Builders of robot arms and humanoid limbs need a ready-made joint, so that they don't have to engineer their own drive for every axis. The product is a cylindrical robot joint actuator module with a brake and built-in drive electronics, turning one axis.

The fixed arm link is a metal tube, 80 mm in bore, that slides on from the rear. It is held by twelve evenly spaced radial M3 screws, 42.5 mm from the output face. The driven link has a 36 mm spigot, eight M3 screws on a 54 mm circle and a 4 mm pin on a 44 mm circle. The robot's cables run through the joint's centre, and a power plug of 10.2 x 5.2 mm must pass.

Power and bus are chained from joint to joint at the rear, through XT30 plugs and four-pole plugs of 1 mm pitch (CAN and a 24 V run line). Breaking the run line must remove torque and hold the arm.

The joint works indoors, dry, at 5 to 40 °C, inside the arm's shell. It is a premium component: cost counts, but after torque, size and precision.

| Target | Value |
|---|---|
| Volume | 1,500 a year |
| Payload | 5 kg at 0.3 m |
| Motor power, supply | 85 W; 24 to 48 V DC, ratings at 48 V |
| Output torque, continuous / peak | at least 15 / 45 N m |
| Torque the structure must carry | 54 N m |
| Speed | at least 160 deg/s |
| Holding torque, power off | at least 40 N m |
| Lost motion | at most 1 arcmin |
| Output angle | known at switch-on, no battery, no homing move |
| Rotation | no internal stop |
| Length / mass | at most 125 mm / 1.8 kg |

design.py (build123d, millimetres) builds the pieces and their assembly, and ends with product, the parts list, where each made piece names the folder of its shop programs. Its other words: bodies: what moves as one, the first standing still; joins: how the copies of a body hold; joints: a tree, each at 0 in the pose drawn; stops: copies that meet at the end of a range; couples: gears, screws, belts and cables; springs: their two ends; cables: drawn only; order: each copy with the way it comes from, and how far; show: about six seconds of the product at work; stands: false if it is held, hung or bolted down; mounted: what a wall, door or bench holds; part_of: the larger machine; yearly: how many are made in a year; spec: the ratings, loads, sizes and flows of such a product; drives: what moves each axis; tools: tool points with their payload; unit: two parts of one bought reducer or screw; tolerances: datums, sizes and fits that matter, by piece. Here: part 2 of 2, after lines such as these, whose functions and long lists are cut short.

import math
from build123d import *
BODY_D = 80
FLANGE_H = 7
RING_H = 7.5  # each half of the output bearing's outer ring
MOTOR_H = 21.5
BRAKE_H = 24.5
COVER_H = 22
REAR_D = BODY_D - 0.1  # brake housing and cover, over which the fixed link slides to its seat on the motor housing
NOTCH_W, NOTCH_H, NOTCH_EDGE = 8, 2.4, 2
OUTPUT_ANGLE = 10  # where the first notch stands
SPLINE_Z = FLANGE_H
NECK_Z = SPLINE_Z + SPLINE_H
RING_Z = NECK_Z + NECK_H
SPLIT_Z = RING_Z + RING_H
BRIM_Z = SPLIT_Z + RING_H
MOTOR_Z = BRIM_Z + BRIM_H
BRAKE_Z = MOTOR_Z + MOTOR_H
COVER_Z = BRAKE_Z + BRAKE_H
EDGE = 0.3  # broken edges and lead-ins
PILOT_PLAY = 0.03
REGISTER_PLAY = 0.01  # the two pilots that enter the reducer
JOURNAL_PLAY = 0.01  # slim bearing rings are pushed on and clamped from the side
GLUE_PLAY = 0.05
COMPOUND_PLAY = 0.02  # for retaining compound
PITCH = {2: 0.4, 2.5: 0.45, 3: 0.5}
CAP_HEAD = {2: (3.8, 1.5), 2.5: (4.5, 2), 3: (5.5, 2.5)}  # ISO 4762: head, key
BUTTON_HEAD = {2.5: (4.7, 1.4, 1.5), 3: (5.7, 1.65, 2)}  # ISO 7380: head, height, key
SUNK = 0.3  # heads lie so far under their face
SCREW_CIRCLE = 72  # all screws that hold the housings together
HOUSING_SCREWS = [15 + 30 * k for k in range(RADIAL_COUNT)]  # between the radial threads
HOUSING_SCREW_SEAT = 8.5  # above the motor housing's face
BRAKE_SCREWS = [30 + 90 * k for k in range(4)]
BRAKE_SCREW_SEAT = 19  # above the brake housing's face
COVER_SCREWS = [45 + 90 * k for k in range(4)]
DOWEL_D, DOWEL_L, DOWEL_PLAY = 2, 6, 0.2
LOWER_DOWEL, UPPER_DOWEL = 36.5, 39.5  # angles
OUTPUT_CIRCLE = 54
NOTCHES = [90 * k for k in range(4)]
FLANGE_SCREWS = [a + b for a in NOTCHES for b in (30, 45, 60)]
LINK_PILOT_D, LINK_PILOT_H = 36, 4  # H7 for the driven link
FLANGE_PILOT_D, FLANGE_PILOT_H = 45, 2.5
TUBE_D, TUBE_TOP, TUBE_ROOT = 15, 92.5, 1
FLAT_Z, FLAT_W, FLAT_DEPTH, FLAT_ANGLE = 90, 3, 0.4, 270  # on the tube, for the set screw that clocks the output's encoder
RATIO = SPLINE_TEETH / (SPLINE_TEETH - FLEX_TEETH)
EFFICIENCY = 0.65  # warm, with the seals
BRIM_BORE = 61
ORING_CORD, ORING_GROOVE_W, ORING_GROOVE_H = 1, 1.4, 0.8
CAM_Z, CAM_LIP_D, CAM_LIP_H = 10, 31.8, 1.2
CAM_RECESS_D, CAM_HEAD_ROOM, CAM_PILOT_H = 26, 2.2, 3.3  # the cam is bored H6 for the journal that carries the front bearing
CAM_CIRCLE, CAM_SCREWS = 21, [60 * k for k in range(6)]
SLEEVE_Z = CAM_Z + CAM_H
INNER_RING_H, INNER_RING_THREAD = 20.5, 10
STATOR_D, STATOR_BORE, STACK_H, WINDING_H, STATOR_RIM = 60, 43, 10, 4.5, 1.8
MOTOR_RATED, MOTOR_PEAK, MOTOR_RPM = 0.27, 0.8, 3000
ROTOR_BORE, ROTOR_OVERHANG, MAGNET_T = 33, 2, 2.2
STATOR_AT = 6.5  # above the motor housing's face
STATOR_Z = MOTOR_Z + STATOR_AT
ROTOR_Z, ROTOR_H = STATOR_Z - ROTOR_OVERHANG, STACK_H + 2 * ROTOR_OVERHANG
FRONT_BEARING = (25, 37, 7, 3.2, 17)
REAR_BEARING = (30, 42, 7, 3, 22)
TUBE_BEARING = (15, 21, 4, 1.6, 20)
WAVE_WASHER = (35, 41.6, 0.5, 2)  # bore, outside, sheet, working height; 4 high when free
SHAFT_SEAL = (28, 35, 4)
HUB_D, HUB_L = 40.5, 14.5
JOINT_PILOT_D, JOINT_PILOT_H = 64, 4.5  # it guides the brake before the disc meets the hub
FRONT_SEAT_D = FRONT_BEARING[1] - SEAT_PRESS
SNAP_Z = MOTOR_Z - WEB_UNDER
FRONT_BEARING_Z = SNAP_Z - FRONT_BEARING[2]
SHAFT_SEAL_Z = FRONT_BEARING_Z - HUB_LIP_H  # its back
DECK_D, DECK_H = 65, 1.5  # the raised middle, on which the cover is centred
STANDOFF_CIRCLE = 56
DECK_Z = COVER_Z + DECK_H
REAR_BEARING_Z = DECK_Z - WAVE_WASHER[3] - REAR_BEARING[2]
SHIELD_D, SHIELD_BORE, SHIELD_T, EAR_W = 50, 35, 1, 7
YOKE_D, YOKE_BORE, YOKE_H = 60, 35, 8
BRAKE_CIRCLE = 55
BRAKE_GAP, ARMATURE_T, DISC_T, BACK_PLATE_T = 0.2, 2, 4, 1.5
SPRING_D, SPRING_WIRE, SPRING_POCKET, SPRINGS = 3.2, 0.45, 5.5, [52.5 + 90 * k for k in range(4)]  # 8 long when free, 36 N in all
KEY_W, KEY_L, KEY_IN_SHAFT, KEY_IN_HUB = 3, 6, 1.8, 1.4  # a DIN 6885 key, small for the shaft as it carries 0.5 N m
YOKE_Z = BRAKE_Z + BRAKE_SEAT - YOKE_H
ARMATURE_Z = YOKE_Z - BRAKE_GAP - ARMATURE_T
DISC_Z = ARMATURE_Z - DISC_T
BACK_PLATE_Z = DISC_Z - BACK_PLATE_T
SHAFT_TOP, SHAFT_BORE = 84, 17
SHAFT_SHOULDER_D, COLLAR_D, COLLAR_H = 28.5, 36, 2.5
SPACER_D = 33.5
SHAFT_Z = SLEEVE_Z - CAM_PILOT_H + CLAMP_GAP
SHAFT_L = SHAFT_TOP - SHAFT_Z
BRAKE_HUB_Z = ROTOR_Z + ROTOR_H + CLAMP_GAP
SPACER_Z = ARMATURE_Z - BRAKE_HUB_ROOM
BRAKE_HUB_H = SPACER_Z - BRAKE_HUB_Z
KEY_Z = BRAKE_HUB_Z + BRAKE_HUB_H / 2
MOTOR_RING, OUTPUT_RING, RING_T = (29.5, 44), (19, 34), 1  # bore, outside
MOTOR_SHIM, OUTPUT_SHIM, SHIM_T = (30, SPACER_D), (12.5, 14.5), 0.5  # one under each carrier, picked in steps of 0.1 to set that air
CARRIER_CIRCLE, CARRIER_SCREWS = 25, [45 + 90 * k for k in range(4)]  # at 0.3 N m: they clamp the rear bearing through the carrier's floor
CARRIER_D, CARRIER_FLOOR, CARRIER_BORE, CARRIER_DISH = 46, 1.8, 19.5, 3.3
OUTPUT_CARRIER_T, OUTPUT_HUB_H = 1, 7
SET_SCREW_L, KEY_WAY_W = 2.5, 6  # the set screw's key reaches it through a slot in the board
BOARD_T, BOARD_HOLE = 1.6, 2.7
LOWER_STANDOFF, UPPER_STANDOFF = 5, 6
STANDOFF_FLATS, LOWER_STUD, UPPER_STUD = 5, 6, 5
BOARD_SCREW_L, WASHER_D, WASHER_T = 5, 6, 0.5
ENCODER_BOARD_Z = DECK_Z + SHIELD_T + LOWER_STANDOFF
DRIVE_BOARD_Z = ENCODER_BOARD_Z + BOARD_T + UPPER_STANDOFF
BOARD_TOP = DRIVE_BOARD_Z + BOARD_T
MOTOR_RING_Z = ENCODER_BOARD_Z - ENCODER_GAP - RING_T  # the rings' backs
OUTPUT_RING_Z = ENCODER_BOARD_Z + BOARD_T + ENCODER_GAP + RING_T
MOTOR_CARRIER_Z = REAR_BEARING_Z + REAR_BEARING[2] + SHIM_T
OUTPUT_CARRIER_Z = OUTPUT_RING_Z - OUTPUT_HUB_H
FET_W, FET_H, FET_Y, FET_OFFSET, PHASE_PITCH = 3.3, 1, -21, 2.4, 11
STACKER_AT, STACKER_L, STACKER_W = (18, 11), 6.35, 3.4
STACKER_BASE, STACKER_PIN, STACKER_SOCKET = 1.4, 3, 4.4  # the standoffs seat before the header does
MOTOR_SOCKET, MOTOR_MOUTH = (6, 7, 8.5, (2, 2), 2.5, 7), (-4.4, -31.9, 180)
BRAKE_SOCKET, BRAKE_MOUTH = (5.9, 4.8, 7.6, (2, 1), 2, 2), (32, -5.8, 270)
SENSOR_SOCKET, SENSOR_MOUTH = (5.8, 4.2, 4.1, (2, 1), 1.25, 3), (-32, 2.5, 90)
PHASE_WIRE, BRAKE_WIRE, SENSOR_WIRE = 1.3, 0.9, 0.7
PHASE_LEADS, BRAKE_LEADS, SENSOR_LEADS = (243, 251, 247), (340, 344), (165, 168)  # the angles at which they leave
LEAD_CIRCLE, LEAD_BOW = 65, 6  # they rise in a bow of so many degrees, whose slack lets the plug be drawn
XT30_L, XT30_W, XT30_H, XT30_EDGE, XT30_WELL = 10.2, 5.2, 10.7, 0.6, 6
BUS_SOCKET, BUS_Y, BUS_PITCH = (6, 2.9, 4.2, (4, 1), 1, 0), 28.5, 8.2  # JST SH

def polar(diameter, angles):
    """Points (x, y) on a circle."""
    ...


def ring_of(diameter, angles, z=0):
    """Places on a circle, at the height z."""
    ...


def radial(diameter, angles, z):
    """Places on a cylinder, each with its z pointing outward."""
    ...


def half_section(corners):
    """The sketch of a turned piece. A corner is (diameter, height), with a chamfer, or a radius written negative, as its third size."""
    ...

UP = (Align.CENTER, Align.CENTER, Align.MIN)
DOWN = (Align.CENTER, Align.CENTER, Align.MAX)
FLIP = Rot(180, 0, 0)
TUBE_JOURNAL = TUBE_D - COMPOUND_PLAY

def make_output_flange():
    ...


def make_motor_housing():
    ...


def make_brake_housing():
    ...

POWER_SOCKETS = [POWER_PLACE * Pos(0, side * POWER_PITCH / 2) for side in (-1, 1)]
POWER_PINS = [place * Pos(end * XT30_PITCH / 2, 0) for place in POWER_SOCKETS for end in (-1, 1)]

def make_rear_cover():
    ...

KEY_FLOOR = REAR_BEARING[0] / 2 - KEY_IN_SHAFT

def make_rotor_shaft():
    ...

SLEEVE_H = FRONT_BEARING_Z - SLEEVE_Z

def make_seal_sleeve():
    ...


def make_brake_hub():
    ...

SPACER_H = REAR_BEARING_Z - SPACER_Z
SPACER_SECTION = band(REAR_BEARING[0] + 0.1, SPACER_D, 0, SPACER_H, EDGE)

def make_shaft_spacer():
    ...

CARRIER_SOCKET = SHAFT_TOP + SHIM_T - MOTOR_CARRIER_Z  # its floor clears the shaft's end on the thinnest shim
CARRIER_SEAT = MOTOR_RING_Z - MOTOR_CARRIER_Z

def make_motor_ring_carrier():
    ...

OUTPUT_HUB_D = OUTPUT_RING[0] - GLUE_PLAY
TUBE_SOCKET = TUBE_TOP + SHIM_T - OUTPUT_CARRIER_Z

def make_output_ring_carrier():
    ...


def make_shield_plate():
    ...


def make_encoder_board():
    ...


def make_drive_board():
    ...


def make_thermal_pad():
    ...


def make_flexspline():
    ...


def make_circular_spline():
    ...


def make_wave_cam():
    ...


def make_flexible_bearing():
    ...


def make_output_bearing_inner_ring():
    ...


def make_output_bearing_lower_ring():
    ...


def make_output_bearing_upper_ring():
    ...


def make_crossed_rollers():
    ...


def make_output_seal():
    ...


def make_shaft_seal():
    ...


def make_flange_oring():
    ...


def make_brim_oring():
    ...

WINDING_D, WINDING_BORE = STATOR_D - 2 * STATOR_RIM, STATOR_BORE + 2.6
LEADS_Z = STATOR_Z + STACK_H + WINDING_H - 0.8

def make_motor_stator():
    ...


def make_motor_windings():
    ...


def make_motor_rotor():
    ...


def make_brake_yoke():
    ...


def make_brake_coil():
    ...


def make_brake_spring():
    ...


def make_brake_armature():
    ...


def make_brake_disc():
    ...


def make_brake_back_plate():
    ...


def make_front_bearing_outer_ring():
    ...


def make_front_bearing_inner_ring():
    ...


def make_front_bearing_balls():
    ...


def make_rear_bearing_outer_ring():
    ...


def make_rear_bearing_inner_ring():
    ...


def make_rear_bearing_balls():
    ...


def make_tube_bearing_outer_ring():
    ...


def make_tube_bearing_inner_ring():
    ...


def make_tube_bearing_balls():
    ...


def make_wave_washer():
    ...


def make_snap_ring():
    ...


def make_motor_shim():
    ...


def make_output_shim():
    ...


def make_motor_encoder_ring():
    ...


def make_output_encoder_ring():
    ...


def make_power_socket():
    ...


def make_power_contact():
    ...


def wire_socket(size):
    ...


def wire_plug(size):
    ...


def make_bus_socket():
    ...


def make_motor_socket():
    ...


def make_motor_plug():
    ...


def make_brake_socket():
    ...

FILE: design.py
def make_brake_plug():
    return wire_plug(BRAKE_SOCKET)


def make_thermistor_socket():
    return wire_socket(SENSOR_SOCKET)


def make_thermistor_plug():
    return wire_plug(SENSOR_SOCKET)


def make_encoder_header():
    with BuildPart() as header:
        Box(STACKER_W, STACKER_L, STACKER_BASE, align=UP)
        with GridLocations(1.27, 1.27, 2, 5):
            Box(0.4, 0.4, STACKER_BASE + STACKER_PIN, align=UP)
    return header.part


def make_encoder_socket():
    with BuildPart() as socket:
        Box(STACKER_W, STACKER_L, STACKER_SOCKET, align=UP)
        with Locations((0, 0, STACKER_SOCKET - STACKER_PIN)), GridLocations(1.27, 1.27, 2, 5):
            Box(0.4, 0.4, STACKER_PIN, align=UP, mode=Mode.SUBTRACT)
    return socket.part


def make_bridge_transistor():
    with BuildPart() as transistor:
        Box(FET_W, FET_W, FET_H, align=UP)
    return transistor.part


# ======== Standard fasteners


def cap_screw(d, length):
    head, key = CAP_HEAD[d]
    with BuildPart() as screw:
        revolve(half_section([(0, -length), (d, -length, 0.6 * PITCH[d]), (d, 0), (head, 0), (head, d, 0.1 * d), (0, d)]), Axis.Z)
        with BuildSketch(Plane.XY.offset(d)):
            RegularPolygon(key / 2, 6, major_radius=False)
        extrude(amount=-0.55 * d, mode=Mode.SUBTRACT)
    return screw.part


def button_screw(d, length):
    head, height, key = BUTTON_HEAD[d]
    tip, rim, crown = 0.6 * PITCH[d], 0.15 * height, 1.2 * key
    with BuildPart() as screw:
        with BuildSketch(Plane.XZ):
            with BuildLine():
                Polyline((crown / 2, height), (0, height), (0, -length), (d / 2 - tip, -length), (d / 2, tip - length), (d / 2, 0), (head / 2, 0), (head / 2, rim))
                RadiusArc((head / 2, rim), (crown / 2, height), -0.6 * head)
            make_face()
        revolve(axis=Axis.Z)
        with BuildSketch(Plane.XY.offset(height)):
            RegularPolygon(key / 2, 6, major_radius=False)
        extrude(amount=-0.6 * height, mode=Mode.SUBTRACT)
    return screw.part


def make_housing_screw():
    return cap_screw(3, 25)


def make_flange_screw():
    return cap_screw(3, 12)


def make_cover_screw():
    return cap_screw(2.5, 25)


def make_cam_screw():
    return cap_screw(2, 6)


def make_carrier_screw():
    return cap_screw(2, 6)


def make_notch_screw():
    return button_screw(3, 16)


def make_board_screw():
    with BuildPart() as screw:
        add(button_screw(2.5, BOARD_SCREW_L))
        Cylinder(WASHER_D / 2, WASHER_T, align=DOWN)
    return screw.part


def make_set_screw():
    with BuildPart() as screw:
        revolve(half_section([(0, -SET_SCREW_L), (2, -SET_SCREW_L, 0.25), (2, 0), (0, 0)]), Axis.Z)
        with BuildSketch():
            RegularPolygon(0.9 / 2, 6, major_radius=False)
        extrude(amount=-1, mode=Mode.SUBTRACT)
    return screw.part


def make_dowel():
    with BuildPart() as dowel:
        revolve(half_section([(0, 0), (DOWEL_D, 0, 0.2), (DOWEL_D, DOWEL_L, 0.2), (0, DOWEL_L)]), Axis.Z)
    return dowel.part


def make_hub_key():
    with BuildPart() as key:
        with BuildSketch():
            SlotOverall(KEY_L, KEY_W)
        extrude(amount=KEY_W)
    return key.part


def standoff(length, stud):
    relief = 1.5 * PITCH[2.5]
    with BuildPart() as post:
        with BuildSketch():
            RegularPolygon(STANDOFF_FLATS / 2, 6, major_radius=False)
        extrude(amount=length)
        revolve(half_section([(0, 0), (1.9, 0), (1.9, -relief), (2.5, -relief), (2.5, -stud, 0.25), (0, -stud)]), Axis.Z)
        with Locations((0, 0, length)):
            Hole(2.5 / 2, length - 1)
    return post.part


def make_lower_standoff():
    return standoff(LOWER_STANDOFF, LOWER_STUD)


def make_upper_standoff():
    return standoff(UPPER_STANDOFF, UPPER_STUD)


# ======== Assembly


def side_entry(size, mouth):
    """The place of a socket that lies under the drive board."""
    x, y, heading = mouth
    return Pos(x, y, DRIVE_BOARD_Z - size[1] / 2) * Rot(0, 0, heading) * Plane.YZ.location * Pos(0, 0, -size[2])


OUTPUT = Rot(0, 0, OUTPUT_ANGLE)
MOTOR_SOCKET_PLACE = side_entry(MOTOR_SOCKET, MOTOR_MOUTH)
BRAKE_SOCKET_PLACE = side_entry(BRAKE_SOCKET, BRAKE_MOUTH)
SENSOR_SOCKET_PLACE = side_entry(SENSOR_SOCKET, SENSOR_MOUTH)
FET_PLACES = [(phase * PHASE_PITCH + side * FET_OFFSET, FET_Y) for phase in (-1, 0, 1) for side in (-1, 1)]

if __name__ == "__main__":
    housing_screw, flange_screw, cover_screw, cam_screw = make_housing_screw(), make_flange_screw(), make_cover_screw(), make_cam_screw()
    carrier_screw, notch_screw, board_screw = make_carrier_screw(), make_notch_screw(), make_board_screw()
    dowel, spring, transistor = make_dowel(), make_brake_spring(), make_bridge_transistor()
    lower_standoff, upper_standoff = make_lower_standoff(), make_upper_standoff()
    power_socket, power_contact, bus_socket = make_power_socket(), make_power_contact(), make_bus_socket()
    assembly = Compound(children=[
        Pos(0, 0, MOTOR_Z) * make_motor_housing(),  # Motor housing-1
        Pos(0, 0, BRAKE_Z) * make_brake_housing(),  # Brake housing-1
        Pos(0, 0, COVER_Z) * make_rear_cover(),  # Rear cover-1
        OUTPUT * make_output_flange(),  # Output flange-1
        Pos(0, 0, BRIM_Z) * make_flexspline(),  # Flexspline-1
        OUTPUT * Pos(0, 0, SPLINE_Z) * make_circular_spline(),  # Circular spline-1
        Pos(0, 0, CAM_Z + CAM_LIP_H) * make_flexible_bearing(),  # Flexible bearing-1
        OUTPUT * Pos(0, 0, NECK_Z) * make_output_bearing_inner_ring(),  # Output bearing inner ring-1
        Pos(0, 0, RING_Z) * make_output_bearing_lower_ring(),  # Output bearing lower outer ring-1
        Pos(0, 0, SPLIT_Z) * make_output_bearing_upper_ring(),  # Output bearing upper outer ring-1
        Pos(0, 0, SPLIT_Z) * make_crossed_rollers(),  # Crossed rollers-1
        Pos(0, 0, RING_Z) * make_output_seal(),  # Output seal-1
        Pos(0, 0, SPLINE_Z + ORING_GROOVE_H / 2) * make_flange_oring(),  # Flange O-ring-1
        Pos(0, 0, MOTOR_Z - ORING_GROOVE_H / 2) * make_brim_oring(),  # Brim O-ring-1
        Pos(0, 0, CAM_Z) * make_wave_cam(),  # Wave generator cam-1
        Pos(0, 0, SLEEVE_Z) * make_seal_sleeve(),  # Seal sleeve-1
        Pos(0, 0, SHAFT_SEAL_Z) * FLIP * make_shaft_seal(),  # Shaft seal-1
        Pos(0, 0, FRONT_BEARING_Z) * make_front_bearing_outer_ring(),  # Front bearing outer ring-1
        Pos(0, 0, FRONT_BEARING_Z) * make_front_bearing_inner_ring(),  # Front bearing inner ring-1
        Pos(0, 0, FRONT_BEARING_Z) * make_front_bearing_balls(),  # Front bearing balls-1
        Pos(0, 0, SNAP_Z) * make_snap_ring(),  # Snap ring-1
        Pos(0, 0, SHAFT_Z) * make_rotor_shaft(),  # Rotor shaft-1
        Pos(0, 0, STATOR_Z) * make_motor_stator(),  # Motor stator-1
        Pos(0, 0, STATOR_Z) * make_motor_windings(),  # Motor windings-1
        Pos(0, 0, ROTOR_Z) * make_motor_rotor(),  # Motor rotor-1
        Pos(KEY_FLOOR, 0, KEY_Z) * Rot(0, 90, 0) * make_hub_key(),  # Hub key-1
        Pos(0, 0, BRAKE_HUB_Z) * make_brake_hub(),  # Brake hub-1
        Pos(0, 0, SPACER_Z) * make_shaft_spacer(),  # Shaft spacer-1
        Pos(0, 0, YOKE_Z) * make_brake_yoke(),  # Brake yoke-1
        Pos(0, 0, YOKE_Z + EDGE) * make_brake_coil(),  # Brake coil-1
        Pos(0, 0, ARMATURE_Z) * make_brake_armature(),  # Brake armature-1
        Pos(0, 0, DISC_Z) * make_brake_disc(),  # Brake disc-1
        Pos(0, 0, BACK_PLATE_Z) * make_brake_back_plate(),  # Brake back plate-1
        *[place * spring for place in ring_of(BRAKE_CIRCLE, SPRINGS, YOKE_Z - BRAKE_GAP)],  # Brake spring
        Pos(0, 0, REAR_BEARING_Z) * make_rear_bearing_outer_ring(),  # Rear bearing outer ring-1
        Pos(0, 0, REAR_BEARING_Z) * make_rear_bearing_inner_ring(),  # Rear bearing inner ring-1
        Pos(0, 0, REAR_BEARING_Z) * make_rear_bearing_balls(),  # Rear bearing balls-1
        Pos(0, 0, DECK_Z - WAVE_WASHER[3]) * make_wave_washer(),  # Wave washer-1
        Pos(0, 0, DECK_Z) * make_shield_plate(),  # Shield plate-1
        Pos(0, 0, SHAFT_TOP - TUBE_BEARING[2]) * make_tube_bearing_outer_ring(),  # Tube bearing outer ring-1
        Pos(0, 0, SHAFT_TOP - TUBE_BEARING[2]) * make_tube_bearing_inner_ring(),  # Tube bearing inner ring-1
        Pos(0, 0, SHAFT_TOP - TUBE_BEARING[2]) * make_tube_bearing_balls(),  # Tube bearing balls-1
        Pos(0, 0, MOTOR_CARRIER_Z - SHIM_T) * make_motor_shim(),  # Motor ring shim-1
        Pos(0, 0, MOTOR_CARRIER_Z) * make_motor_ring_carrier(),  # Motor ring carrier-1
        Pos(0, 0, MOTOR_RING_Z) * make_motor_encoder_ring(),  # Motor encoder ring-1
        Pos(0, 0, TUBE_TOP) * make_output_shim(),  # Output ring shim-1
        OUTPUT * Pos(0, 0, OUTPUT_CARRIER_Z) * make_output_ring_carrier(),  # Output ring carrier-1
        Pos(0, 0, OUTPUT_RING_Z) * FLIP * make_output_encoder_ring(),  # Output encoder ring-1
        Pos(0, 0, ENCODER_BOARD_Z) * make_encoder_board(),  # Encoder board-1
        Pos(*STACKER_AT, ENCODER_BOARD_Z + BOARD_T) * make_encoder_header(),  # Encoder header-1
        Pos(0, 0, DRIVE_BOARD_Z) * make_drive_board(),  # Drive board-1
        Pos(*STACKER_AT, DRIVE_BOARD_Z) * FLIP * make_encoder_socket(),  # Encoder socket-1
        *[Pos(0, 0, BOARD_TOP) * place * power_socket for place in POWER_SOCKETS],  # Power socket
        *[Pos(0, 0, BOARD_TOP) * place * power_contact for place in POWER_PINS],  # Power contact
        *[Pos(side * BUS_PITCH / 2, BUS_Y, BOARD_TOP) * bus_socket for side in (-1, 1)],  # Bus socket
        *[Pos(x, y, BOARD_TOP) * transistor for x, y in FET_PLACES],  # Bridge transistor
        Pos(0, FET_Y, BOARD_TOP + FET_H) * make_thermal_pad(),  # Thermal pad-1
        MOTOR_SOCKET_PLACE * make_motor_socket(),  # Motor socket-1
        MOTOR_SOCKET_PLACE * make_motor_plug(),  # Motor plug-1
        BRAKE_SOCKET_PLACE * make_brake_socket(),  # Brake socket-1
        BRAKE_SOCKET_PLACE * make_brake_plug(),  # Brake plug-1
        SENSOR_SOCKET_PLACE * make_thermistor_socket(),  # Thermistor socket-1
        SENSOR_SOCKET_PLACE * make_thermistor_plug(),  # Thermistor plug-1
        *[place * housing_screw for place in ring_of(SCREW_CIRCLE, HOUSING_SCREWS, MOTOR_Z + HOUSING_SCREW_SEAT)],  # Housing screw, thread lock
        *[place * housing_screw for place in ring_of(SCREW_CIRCLE, BRAKE_SCREWS, BRAKE_Z + BRAKE_SCREW_SEAT)],  # Housing screw, thread lock
        *[OUTPUT * place * FLIP * flange_screw for place in ring_of(OUTPUT_CIRCLE, FLANGE_SCREWS, 3 + SUNK)],  # Flange screw, thread lock
        *[place * flange_screw for place in ring_of(BRAKE_CIRCLE, BRAKE_SCREWS, DECK_Z - 3 - SUNK)],  # Brake screw, thread lock
        *[OUTPUT * place * FLIP * notch_screw for place in ring_of(OUTPUT_CIRCLE, NOTCHES, NOTCH_H)],  # Notch screw, thread lock
        *[place * cover_screw for place in ring_of(SCREW_CIRCLE, COVER_SCREWS, COVER_Z + COVER_H - 2.5 - SUNK)],  # Cover screw
        *[place * FLIP * cam_screw for place in ring_of(CAM_CIRCLE, CAM_SCREWS, CAM_Z + CAM_HEAD_ROOM)],  # Cam screw, thread lock
        *[place * carrier_screw for place in ring_of(CARRIER_CIRCLE, CARRIER_SCREWS, MOTOR_CARRIER_Z + CARRIER_SOCKET + CARRIER_FLOOR)],  # Carrier screw, thread lock
        OUTPUT * radial(TUBE_JOURNAL - 2 * FLAT_DEPTH + 2 * SET_SCREW_L, [FLAT_ANGLE], FLAT_Z)[0] * make_set_screw(),  # Set screw, thread lock-1
        *[place * lower_standoff for place in ring_of(STANDOFF_CIRCLE, COVER_SCREWS, DECK_Z + SHIELD_T)],  # Lower standoff
        *[place * upper_standoff for place in ring_of(STANDOFF_CIRCLE, COVER_SCREWS, ENCODER_BOARD_Z + BOARD_T)],  # Upper standoff
        *[place * board_screw for place in ring_of(STANDOFF_CIRCLE, COVER_SCREWS, BOARD_TOP + WASHER_T)],  # Board screw
        ring_of(SCREW_CIRCLE, [LOWER_DOWEL], BRAKE_Z + 2 - DOWEL_L)[0] * dowel,  # Dowel-1
        ring_of(SCREW_CIRCLE, [UPPER_DOWEL], COVER_Z + 2 - DOWEL_L)[0] * dowel,  # Dowel-2
    ])


def copies(name, last, first=1):
    return [f"{name}-{k}" for k in range(first, last + 1)]


def threads(d, circle, angles, start, end):
    return [{"male": False, "d": d, "pitch": PITCH[d], "from": [x, y, start], "to": [x, y, end]} for x, y in polar(circle, angles)]


def standoff_threads(length, stud):
    return [{"male": True, "d": 2.5, "pitch": PITCH[2.5], "from": [0, 0, -1.5 * PITCH[2.5]], "to": [0, 0, -stud]}, *threads(2.5, 0, [0], length, 1)]


def bought(name, material, finish, grams, **more):
    return {"bought": name, "material": material, "finish": finish, "grams": grams, **more}


def leads(d, finishes, angles, source_d, source_z, size, mouth):
    """Wires that leave their source sideways, rise through a cable way in a bow, and turn into the plug of a side-entry socket."""
    _, _, depth, (columns, rows), pitch, grip = size
    place, (onward,) = side_entry(size, mouth), polar(2, [mouth[2] + 180])
    low, up, wires = source_z + (LEAD_CIRCLE - source_d) / 2, [0, 0, 1], []
    for k, (finish, angle) in enumerate(zip(finishes, angles)):
        pole = place * Pos((k % columns - (columns - 1) / 2) * pitch, ((rows - 1) / 2 - k // columns) * pitch, depth + grip)
        swing = 3 * d + 0.2 + (d + 0.2) * (k + columns < len(finishes))  # a wire passes round the one in the pole below
        end, high = pole.position, (pole * Pos(0, -swing, swing)).position
        (start,), (outward,), (foot, bow) = polar(source_d, [angle]), polar(2, [angle]), polar(LEAD_CIRCLE, [angle, angle + LEAD_BOW])
        wires.append({"d": d, "finish": finish, "through": [
            ["housing", [*start, source_z], [*outward, 0]], ["housing", [*foot, low], up], ["housing", [*bow, (low + high.Z) / 2], up],
            ["housing", list(high), up], ["housing", list(end), [*onward, 0]]]})
    return wires


# The reducer comes as a matched set: the greased gear with its output bearing, which bears a tilting moment of 124 N m, and the
# ground wave generator with its flexible bearing on. The joints between its rings are sealed by O-rings that aren't drawn
REDUCER = "strain wave reducer, hat type, size 17, 101 to 1, 24 N m, with wave generator and sealed crossed roller bearing 48 x 80 x 22"
MOTOR = "frameless torque motor 60 x 10, bore 33, 48 V, 85 W, 0.27 N m at 3000 rpm, 0.8 N m peak, with thermistor"
BRAKE = "spring-applied brake 0.5 N m, 24 V 6 W, hollow, 60 x 15.7"
FRONT = "ball bearing 6805-ZZ C3 25 x 37 x 7"
REAR = "ball bearing 6806-ZZ C3 30 x 42 x 7"
TUBE = "ball bearing 6702-2RS 15 x 21 x 4"
XT30 = "power socket XT30UPB-M, 15 A"
REDUCER_COPIES = ["Output bearing inner ring-1", "Output bearing lower outer ring-1", "Output bearing upper outer ring-1", "Crossed rollers-1", "Output seal-1",
                  "Circular spline-1", "Flexspline-1"]
BRAKE_COPIES = ["Brake yoke-1", "Brake coil-1", "Brake armature-1", "Brake disc-1", "Brake back plate-1", *copies("Brake spring", 4)]
ABOVE, BELOW = [0, 0, 1], [0, 0, -1]


def bearing(name):
    return [f"{name} bearing {part}-1" for part in ("outer ring", "inner ring", "balls")]


def gauged(diameter, z):
    """A point between the cable ways."""
    return [*polar(diameter, [COVER_SCREWS[2]])[0], z]


def fit(diameter, z, size, position=0.03):
    """A round seat, which runs true to the piece's datums."""
    return {"at": gauged(diameter, z), "size": size, "position": position, "ra": 0.8}


def sized(diameter, z, size):
    """A round face of which only the size counts."""
    return {"at": gauged(diameter, z), "size": size}


def held(face, pilot, *fits):
    """A turned piece's tolerances, from the face and the pilot that it seats on, each a (diameter, height); the pilot with its size."""
    return {"general": "ISO 2768-fH", "datums": [gauged(*face), gauged(*pilot[:2])], "features": [sized(*pilot), *fits]}


def step(names, way, travel):
    return {"put": [names] if isinstance(names, str) else names, "from": way, "travel": travel}


product = {
    "name": "Strain wave robot joint module, 80 mm, 85 W, with brake",
    "yearly": 1500,
    "part_of": "robot arm",
    "stands": False,
    "mounted": ["Motor housing-1"],
    "pieces": {
        "Motor housing": {"folder": "motor_housing", "material": "aluminium 7075-T6", "finish": "aluminium"},
        "Brake housing": {"folder": "brake_housing", "material": "aluminium 6061-T6", "finish": "aluminium"},
        "Rear cover": {"folder": "rear_cover", "material": "aluminium 6061-T6", "finish": "aluminium"},
        "Output flange": {"folder": "output_flange", "material": "aluminium 7075-T6", "finish": "aluminium"},
        "Rotor shaft": {"folder": "rotor_shaft", "material": "aluminium 7075-T6", "finish": "aluminium"},
        "Seal sleeve": {"folder": "seal_sleeve", "material": "alloy steel 42CrMo4", "finish": "bright steel"},
        "Brake hub": {"folder": "brake_hub", "material": "steel C45", "finish": "blackened steel"},
        "Shaft spacer": {"folder": "shaft_spacer", "material": "aluminium 6061-T6", "finish": "aluminium"},
        "Shield plate": {"folder": "shield_plate", "material": "steel DC01", "finish": "zinc steel"},
        "Motor ring carrier": {"folder": "motor_ring_carrier", "material": "aluminium 6061-T6", "finish": "aluminium"},
        "Output ring carrier": {"folder": "output_ring_carrier", "material": "aluminium 6061-T6", "finish": "aluminium"},
        "Encoder board": {"folder": "encoder_board", "material": "FR4", "finish": "green"},
        "Drive board": {"folder": "drive_board", "material": "FR4", "finish": "green"},
        "Thermal pad": {"folder": "thermal_pad", "material": "silicone", "finish": "light blue rubber"},
        "Flexspline": bought(REDUCER, "alloy steel", "bright steel", 60),
        "Circular spline": bought(REDUCER, "cast iron", "#77777a steel", 50),
        "Wave generator cam": bought(REDUCER, "alloy steel", "ground steel", 15),
        "Flexible bearing": bought(REDUCER, "bearing steel", "bright steel", 17),
        "Output bearing inner ring": bought(REDUCER, "bearing steel", "bright steel", 168, threads=threads(3, OUTPUT_CIRCLE, NOTCHES + FLANGE_SCREWS, 0, INNER_RING_THREAD)),
        "Output bearing lower outer ring": bought(REDUCER, "bearing steel", "#121213 paint", 96, threads=threads(3, SCREW_CIRCLE, HOUSING_SCREWS, RING_H, 0)),
        "Output bearing upper outer ring": bought(REDUCER, "bearing steel", "#121213 paint", 109),
        "Crossed rollers": bought(REDUCER, "bearing steel", "ground steel", 17),
        "Output seal": bought(REDUCER, "rubber NBR", "black rubber", 1),
        "Flange O-ring": {"bought": "ORING 47x1", "material": "rubber NBR"},
        "Brim O-ring": {"bought": "ORING 63x1", "material": "rubber NBR"},
        "Shaft seal": bought("rotary shaft seal 28 x 35 x 4, nbr", "rubber NBR", "black rubber", 2),
        "Front bearing outer ring": bought(FRONT, "bearing steel", "ground steel", 11),
        "Front bearing inner ring": bought(FRONT, "bearing steel", "ground steel", 8),
        "Front bearing balls": bought(FRONT, "bearing steel", "bright steel", 3),
        "Rear bearing outer ring": bought(REAR, "bearing steel", "ground steel", 13),
        "Rear bearing inner ring": bought(REAR, "bearing steel", "ground steel", 10),
        "Rear bearing balls": bought(REAR, "bearing steel", "bright steel", 3),
        "Tube bearing outer ring": bought(TUBE, "bearing steel", "ground steel", 1.8),
        "Tube bearing inner ring": bought(TUBE, "bearing steel", "ground steel", 1.2),
        "Tube bearing balls": bought(TUBE, "bearing steel", "bright steel", 0.4),
        "Wave washer": bought("wave spring washer for bearing 6004, 41.6 x 35 x 0.5, 75 N", "spring steel", "bright steel", 1.6, flexible=True),
        "Snap ring": bought("internal snap ring SB 37, flat wire 1.5 x 1.2", "spring steel", "blackened steel", 1.6, flexible=True),
        "Motor ring shim": bought("shim ring 30 x 33.5 x 0.5", "steel strip, cold rolled", "bright steel", 0.7),
        "Output ring shim": bought("shim ring 12.5 x 14.5 x 0.5", "steel strip, cold rolled", "bright steel", 0.2),
        "Motor stator": bought(MOTOR, "laminated silicon steel", "steel", 68),
        "Motor windings": bought(MOTOR, "copper, potted", "copper", 70),
        "Motor rotor": bought(MOTOR, "steel ring with neodymium magnets", "nickel", 54),
        "Brake yoke": bought(BRAKE, "mild steel S235", "zinc steel", 82, threads=threads(3, BRAKE_CIRCLE, BRAKE_SCREWS, YOKE_H, 0)),
        "Brake coil": bought(BRAKE, "copper, potted", "copper", 22),
        "Brake armature": bought(BRAKE, "mild steel S235", "nitrided grey steel", 25),
        "Brake disc": bought(BRAKE, "friction composite", "#4a3b2c plastic", 6),
        "Brake back plate": bought(BRAKE, "mild steel S235", "zinc steel", 19),
        "Brake spring": bought(BRAKE, "spring steel", "bright steel", 0.1),
        "Motor encoder ring": bought("magnetic encoder ring 29.5 x 44, nonius, 32 pole pairs of 2 mm, absolute 18 bit", "bonded ferrite", "#2b2623 plastic", 3),
        "Output encoder ring": bought("magnetic encoder ring 19 x 34, nonius, 32 pole pairs of 1.5 mm, absolute 18 bit", "bonded ferrite", "#2b2623 plastic", 2.2),
        "Power socket": bought(XT30, "PA6", "#f2b705 plastic", 0.4),
        "Power contact": bought(XT30, "brass", "gold", 0.25),
        "Bus socket": bought("CAN and stop socket JST SH BM04B, 4 poles", "nylon, tinned brass contacts", "ivory plastic", 0.1),
        "Motor socket": bought("socket Molex Nano-Fit, side entry, 2 x 2 poles, 8 A", "nylon, tinned brass contacts", "black plastic", 0.7),
        "Motor plug": bought("plug Molex Nano-Fit, 2 x 2 poles, 8 A", "nylon, tinned brass contacts", "black plastic", 0.8),
        "Brake socket": bought("socket JST PH, side entry, 2 poles, 2 A", "nylon, tinned brass contacts", "ivory plastic", 0.2),
        "Brake plug": bought("plug JST PH, 2 poles, 2 A", "nylon, tinned brass contacts", "white plastic", 0.2),
        "Thermistor socket": bought("socket JST GH, side entry, 2 poles, 1 A", "nylon, tinned brass contacts", "ivory plastic", 0.1),
        "Thermistor plug": bought("plug JST GH, 2 poles, 1 A", "nylon, tinned brass contacts", "white plastic", 0.1),
        "Encoder header": bought("pin header 2 x 5, pitch 1.27, surface mount", "nylon, gilt brass contacts", "black plastic", 0.2),
        "Encoder socket": bought("pin socket 2 x 5, pitch 1.27, 4.4 high, surface mount", "nylon, gilt brass contacts", "black plastic", 0.2),
        "Bridge transistor": bought("MOSFET CSD19537Q3, 100 V, 12 milliohm", "epoxy on a copper lead frame", "black plastic", 0.03),
        "Housing screw, thread lock": {"bought": "ISO4762 M3x25"},
        "Flange screw, thread lock": {"bought": "ISO4762 M3x12"},
        "Brake screw, thread lock": {"bought": "ISO4762 M3x12"},
        "Notch screw, thread lock": {"bought": "ISO7380 M3x16", "finish": "bright steel"},
        "Cover screw": {"bought": "ISO4762 M2.5x25", "finish": "blackened steel"},
        "Cam screw, thread lock": {"bought": "ISO4762 M2x6"},
        "Carrier screw, thread lock": {"bought": "ISO4762 M2x6"},
        "Board screw": bought("button head screw M2.5 x 5 with captive washer", "steel", "zinc steel", 0.35,
                              threads=[{"male": True, "d": 2.5, "pitch": PITCH[2.5], "from": [0, 0, -WASHER_T], "to": [0, 0, -BOARD_SCREW_L]}]),
        "Set screw, thread lock": {"bought": "ISO4026 M2x2.5"},
        "Dowel": {"bought": "ISO2338 2x6"},
        "Hub key": bought("parallel key DIN6885 A 3 x 3 x 6, steel C45", "steel C45", "bright steel", 0.4),
        "Lower standoff": bought("male-female hexagon standoff M2.5 x 5 + 6, 5 across flats, brass", "brass", "brass", 1, threads=standoff_threads(LOWER_STANDOFF, LOWER_STUD)),
        "Upper standoff": bought("male-female hexagon standoff M2.5 x 6 + 5, 5 across flats, brass", "brass", "brass", 1.1, threads=standoff_threads(UPPER_STANDOFF, UPPER_STUD)),
    },
    "bodies": {
        "housing": ["Motor housing-1"],
        "output": ["Output flange-1", "Circular spline-1", "Output bearing inner ring-1", "Flange O-ring-1", "Tube bearing inner ring-1",
                   "Output ring shim-1", "Output ring carrier-1", "Output encoder ring-1", "Set screw, thread lock-1",
                   *copies("Flange screw, thread lock", len(FLANGE_SCREWS)), *copies("Notch screw, thread lock", 4)],
        "rotor": ["Rotor shaft-1", "Motor rotor-1", "Wave generator cam-1", "Seal sleeve-1", "Flexible bearing-1", "Front bearing inner ring-1",
                  "Rear bearing inner ring-1", "Rear bearing balls-1", "Tube bearing outer ring-1", "Tube bearing balls-1", "Hub key-1", "Brake hub-1", "Brake disc-1", "Shaft spacer-1",
                  "Motor ring shim-1", "Motor ring carrier-1", "Motor encoder ring-1", *copies("Cam screw, thread lock", 6), *copies("Carrier screw, thread lock", 4)],
        "armature": ["Brake armature-1"],
    },
    "joins": [
        ["Motor stator-1", "Motor housing-1", "glue"],
        ["Motor rotor-1", "Rotor shaft-1", "glue"],
        ["Shaft seal-1", "Motor housing-1", "press"],
        ["Front bearing outer ring-1", "Motor housing-1", "press"],
        ["Snap ring-1", "Motor housing-1", "snap"],
        # Both rings of the tube bearing sit in a retaining compound of medium strength, which also seals their seats against the grease.
        ["Tube bearing outer ring-1", "Rotor shaft-1", "glue"],
        ["Tube bearing inner ring-1", "Output flange-1", "glue"],
        ["Flexible bearing-1", "Wave generator cam-1", "press"],
        ["Motor encoder ring-1", "Motor ring carrier-1", "glue"],
        ["Output encoder ring-1", "Output ring carrier-1", "glue"],
        ["Thermal pad-1", "Bridge transistor-1", "glue"],
        ["Encoder header-1", "Encoder board-1", "solder"],
        *[[part, "Drive board-1", "solder"] for part in ("Encoder socket-1", "Motor socket-1", "Brake socket-1", "Thermistor socket-1",
                                                       *copies("Power contact", 4), *copies("Bus socket", 2), *copies("Bridge transistor", 6))],
        # The plugs hold by their contacts and by a latch, whose hook isn't drawn
        *[[f"{name} plug-1", f"{name} socket-1", "press"] for name in ("Motor", "Brake", "Thermistor")],
    ],
    "joints": [
        {"name": "output", "type": "hinge", "on": "housing", "moves": "output", "at": [0, 0, SPLIT_Z], "axis": [0, 0, 1]},
        {"name": "rotor", "type": "hinge", "on": "housing", "moves": "rotor", "at": [0, 0, STATOR_Z], "axis": [0, 0, 1]},
        {"name": "brake release", "type": "slide", "on": "housing", "moves": "armature", "at": [0, 0, ARMATURE_Z], "axis": [0, 0, 1], "range": [0, BRAKE_GAP]},
    ],
    "stops": [
        {"joint": "brake release", "at": 0, "between": ["Brake armature-1", "Brake disc-1"]},
        {"joint": "brake release", "at": BRAKE_GAP, "between": ["Brake armature-1", "Brake yoke-1"]},
    ],
    "springs": [{"copy": name, "from": ["housing", [x, y, YOKE_Z + SPRING_POCKET]], "to": ["armature", [x, y, YOKE_Z - BRAKE_GAP]]}
                for name, (x, y) in zip(copies("Brake spring", 4), polar(BRAKE_CIRCLE, SPRINGS))],
    "couples": [{"follows": "rotor", "drive": "output", "ratio": RATIO, "between": ["Flexible bearing-1", "Circular spline-1"], "unit": True}],
    # 17.7 N m, 52 at the peak, and 30 rpm at 48 V; about half that speed at 24 V. Full power for long needs a metal link round the housing to take the heat.
    "drives": [{"joint": "output", "by": ["Motor stator-1", "Motor rotor-1"], "rated": round(MOTOR_RATED * RATIO * EFFICIENCY, 1),
                "peak": int(MOTOR_PEAK * RATIO * EFFICIENCY), "speed": round(6 * MOTOR_RPM / RATIO), "brake": True}],
    # In an arm these 5 kg hang 0.3 m from the axis and ask 14.7 N m; the module has no lever, so they are put on its flange
    "tools": [{"on": "Output flange-1", "at": [0, 0, 0], "payload_kg": 5}],

    # Supply: 24 to 48 V, 5 A, from the robot through either XT30 socket; the other passes it on. The fuse, the precharge and the clamp for
    #   braking energy are the robot's, on the joints' side of its contactor. Cut off from them, the controller trips at 58 V and shuts the brake.
    # Stop: the robot's stop button breaks the 24 V run line on the fourth pole of the SH sockets. Without it, and whatever the controller
    #   or the supply does, one transistor cuts the gate drivers' 12 V and another the brake coil: the bridge is off and the springs close the brake.
    # 12 V, 0.3 A, from a step-down converter: gate drivers. 5 V, 0.25 A, from a second one: encoders. 3.3 V, 0.1 A: controller, CAN, current amplifiers.
    # Motor, 2.3 A rated and 7 A peak: six-transistor bridge, three 0.5 mm2 leads to the Nano-Fit plug.
    # Brake, 24 V 0.25 A: low-side switch pulsed from the supply, in series with the stop's; two leads to the PH plug.
    # Thermistor in the winding: the controller's analogue input, two leads to the GH plug.
    # Motor and output encoders: SPI, through the header between the two boards. CAN: the two SH sockets in the cover's window.
    "cables": [
        *leads(PHASE_WIRE, ("green rubber", "yellow rubber", "blue rubber"), PHASE_LEADS, WINDING_D - 1, LEADS_Z, MOTOR_SOCKET, MOTOR_MOUTH),
        *leads(BRAKE_WIRE, ("red rubber", "black rubber"), BRAKE_LEADS, YOKE_D - 1, YOKE_Z + YOKE_H / 2, BRAKE_SOCKET, BRAKE_MOUTH),
        *leads(SENSOR_WIRE, ("white rubber", "white rubber"), SENSOR_LEADS, WINDING_D - 1, LEADS_Z, SENSOR_SOCKET, SENSOR_MOUTH),
    ],
    "order": [
        {"put": ["Motor housing-1"]},
        step("Shaft seal-1", BELOW, 10),
        step(bearing("Front"), ABOVE, 35),
        step("Snap ring-1", ABOVE, 30),
        step("Dowel-1", ABOVE, 10),
        step(["Motor stator-1", "Motor windings-1"], ABOVE, 25),
        {"group": "rotor", "steps": [
            {"put": ["Rotor shaft-1"]},
            step("Motor rotor-1", ABOVE, 45),
            step("Hub key-1", [1, 0, 0], 10),
            step("Brake hub-1", ABOVE, 30),
            step("Shaft spacer-1", ABOVE, 20)]},
        step("@rotor", ABOVE, 50),  # through a thin plastic sleeve, which keeps the magnets off the stator
        step("Seal sleeve-1", BELOW, 20),
        {"group": "reducer", "steps": [
            {"put": REDUCER_COPIES},
            step("Brim O-ring-1", ABOVE, 10)]},
        step("@reducer", BELOW, 30),
        step(copies("Housing screw, thread lock", 12), ABOVE, 45),
        {"group": "brake", "steps": [
            {"put": ["Brake housing-1"]},
            step(BRAKE_COPIES, BELOW, 25),
            step(copies("Brake screw, thread lock", 4), ABOVE, 20),
            step("Dowel-2", ABOVE, 10)]},
        step("@brake", ABOVE, 35),  # the coil is fed 24 V, so that the disc floats, and the shaft is turned until the hub finds it
        step(copies("Housing screw, thread lock", 16, 13), ABOVE, 35),
        step(bearing("Rear"), ABOVE, 15),
        step("Wave washer-1", ABOVE, 10),
        step("Shield plate-1", ABOVE, 10),
        step(copies("Lower standoff", 4), ABOVE, 15),
        step(["Wave generator cam-1", "Flexible bearing-1"], BELOW, 15),
        step(copies("Cam screw, thread lock", 6), BELOW, 20),  # the cam is then clocked: it runs true to the gear within 0.02
        step("Flange O-ring-1", BELOW, 10),
        step("Output flange-1", BELOW, 95),
        step(copies("Notch screw, thread lock", 4) + copies("Flange screw, thread lock", len(FLANGE_SCREWS)), BELOW, 20),
        step(bearing("Tube"), ABOVE, 20),
        step("Motor ring shim-1", ABOVE, 15),  # picked from the depth of the rear bearing under the standoffs
        {"group": "motor encoder", "steps": [{"put": ["Motor ring carrier-1"]}, step("Motor encoder ring-1", ABOVE, 10)]},
        step("@motor encoder", ABOVE, 15),
        step(copies("Carrier screw, thread lock", 4), ABOVE, 15),
        {"group": "encoder board", "steps": [{"put": ["Encoder board-1"]}, step("Encoder header-1", ABOVE, 10)]},
        step("@encoder board", ABOVE, 20),
        step(copies("Upper standoff", 4), ABOVE, 15),
        step("Output ring shim-1", ABOVE, 10),  # picked from the height of the tube's end over the board
        {"group": "output encoder", "steps": [{"put": ["Output ring carrier-1"]}, step("Output encoder ring-1", BELOW, 15)]},
        step("@output encoder", ABOVE, 15),
        step("Set screw, thread lock-1", [*polar(2, [OUTPUT_ANGLE + FLAT_ANGLE])[0], 0], 20),
        {"group": "drive", "steps": [
            {"put": ["Drive board-1"]},
            step(copies("Bridge transistor", 6) + copies("Bus socket", 2), ABOVE, 10),
            step(["Encoder socket-1", "Motor socket-1", "Brake socket-1", "Thermistor socket-1"], BELOW, 10),
            step(copies("Power socket", 2) + copies("Power contact", 4), ABOVE, 10)]},
        step("@drive", ABOVE, 20),
        step(copies("Board screw", 4), ABOVE, 10),
        *[step(f"{name} plug-1", [*polar(2, [mouth[2]])[0], 0], size[2])
          for name, size, mouth in (("Motor", MOTOR_SOCKET, MOTOR_MOUTH), ("Brake", BRAKE_SOCKET, BRAKE_MOUTH), ("Thermistor", SENSOR_SOCKET, SENSOR_MOUTH))],
        step("Thermal pad-1", ABOVE, 10),
        step("Rear cover-1", ABOVE, 35),
        step(copies("Cover screw", 4), ABOVE, 30),
    ],
    "show": [
        {"move": {"brake release": BRAKE_GAP}, "seconds": 0.3},
        {"move": {"output": 180}, "seconds": 1.6},
        {"move": {"output": -180}, "seconds": 3.2},
        {"move": {"output": 0}, "seconds": 1.6},
        {"move": {"brake release": 0}, "seconds": 0.3},
    ],
    "tolerances": {
        "Motor housing": held((BODY_D - 2, 0), (BRIM_BORE - REGISTER_PLAY, -1, "js6"),
                              fit(FRONT_SEAT_D, -5, "JS6", 0.02), fit(JOINT_PILOT_D, MOTOR_H - 2, "H6", 0.02), fit(STATOR_D + GLUE_PLAY, STATOR_AT + 5, "H7"),
                              fit(SHAFT_SEAL[1], 2 - HUB_L, "H8", 0.05), sized(BODY_D, MOTOR_H - 5, "h7")),
        "Brake housing": held((BODY_D - 2, 0), (JOINT_PILOT_D - PILOT_PLAY, -2, "js7"), fit(REAR_BEARING[1] + JOURNAL_PLAY, BRAKE_H - 3, "JS6", 0.02),
                              fit(DECK_D - PILOT_PLAY, BRAKE_H + 0.6, "js7", 0.05), sized(REAR_D, BRAKE_H / 2, "h8")),
        "Rear cover": held((BODY_D - 2, 0), (DECK_D, 1, "H8"), sized(REAR_D, COVER_H / 2, "h8")),
        "Output flange": held((OUTPUT_CIRCLE + 6, FLANGE_H), (FLANGE_PILOT_D - REGISTER_PLAY, FLANGE_H + 1, "js6"),
                              fit(LINK_PILOT_D, LINK_PILOT_H / 2, "H7"), fit(TUBE_JOURNAL, SHAFT_TOP, "js7")),
        "Rotor shaft": held((SHAFT_SHOULDER_D - 2, SNAP_Z - SHAFT_Z), (FRONT_BEARING[0] - JOURNAL_PLAY, 10, "js6"),
                            fit(REAR_BEARING[0] - JOURNAL_PLAY, SHAFT_L - 5, "js6", 0.025), fit(ROTOR_BORE - GLUE_PLAY, STATOR_Z - SHAFT_Z, "js8"),
                            fit(TUBE_BEARING[1] + COMPOUND_PLAY, SHAFT_L - 2, "H7")),
        "Seal sleeve": held((SHAFT_SEAL[0], 0), (FRONT_BEARING[0] + JOURNAL_PLAY, SLEEVE_H / 2, "H6"), {**fit(SHAFT_SEAL[0], SLEEVE_H / 2, "h8"), "ra": 0.4}),
        "Brake hub": held((SPACER_D, 0), (REAR_BEARING[0], BRAKE_HUB_H / 2, "H7")),
        "Shaft spacer": held((SPACER_D - 1.5, 0), (SPACER_SECTION[0][0], SPACER_H / 2, "H10")),
        "Motor ring carrier": held((SPACER_D - 1.5, 0), (REAR_BEARING[0], 1, "H7"), fit(MOTOR_RING[1] + GLUE_PLAY, CARRIER_SEAT + 0.4, "JS8")),
        "Output ring carrier": held((TUBE_D - 1, TUBE_SOCKET), (TUBE_D, 2, "H7"), fit(OUTPUT_HUB_D, OUTPUT_HUB_H - 1, "js8")),
    },
    "spec": {"grams": 1550, "size": [BODY_D, BODY_D, BOARD_TOP + XT30_H], "volts": 48, "watts": 85,
             "loads": [{"joint": "output", "newton_metres": 54}], "mates": [["Output flange-1", f"PCD {OUTPUT_CIRCLE}"]]},
}
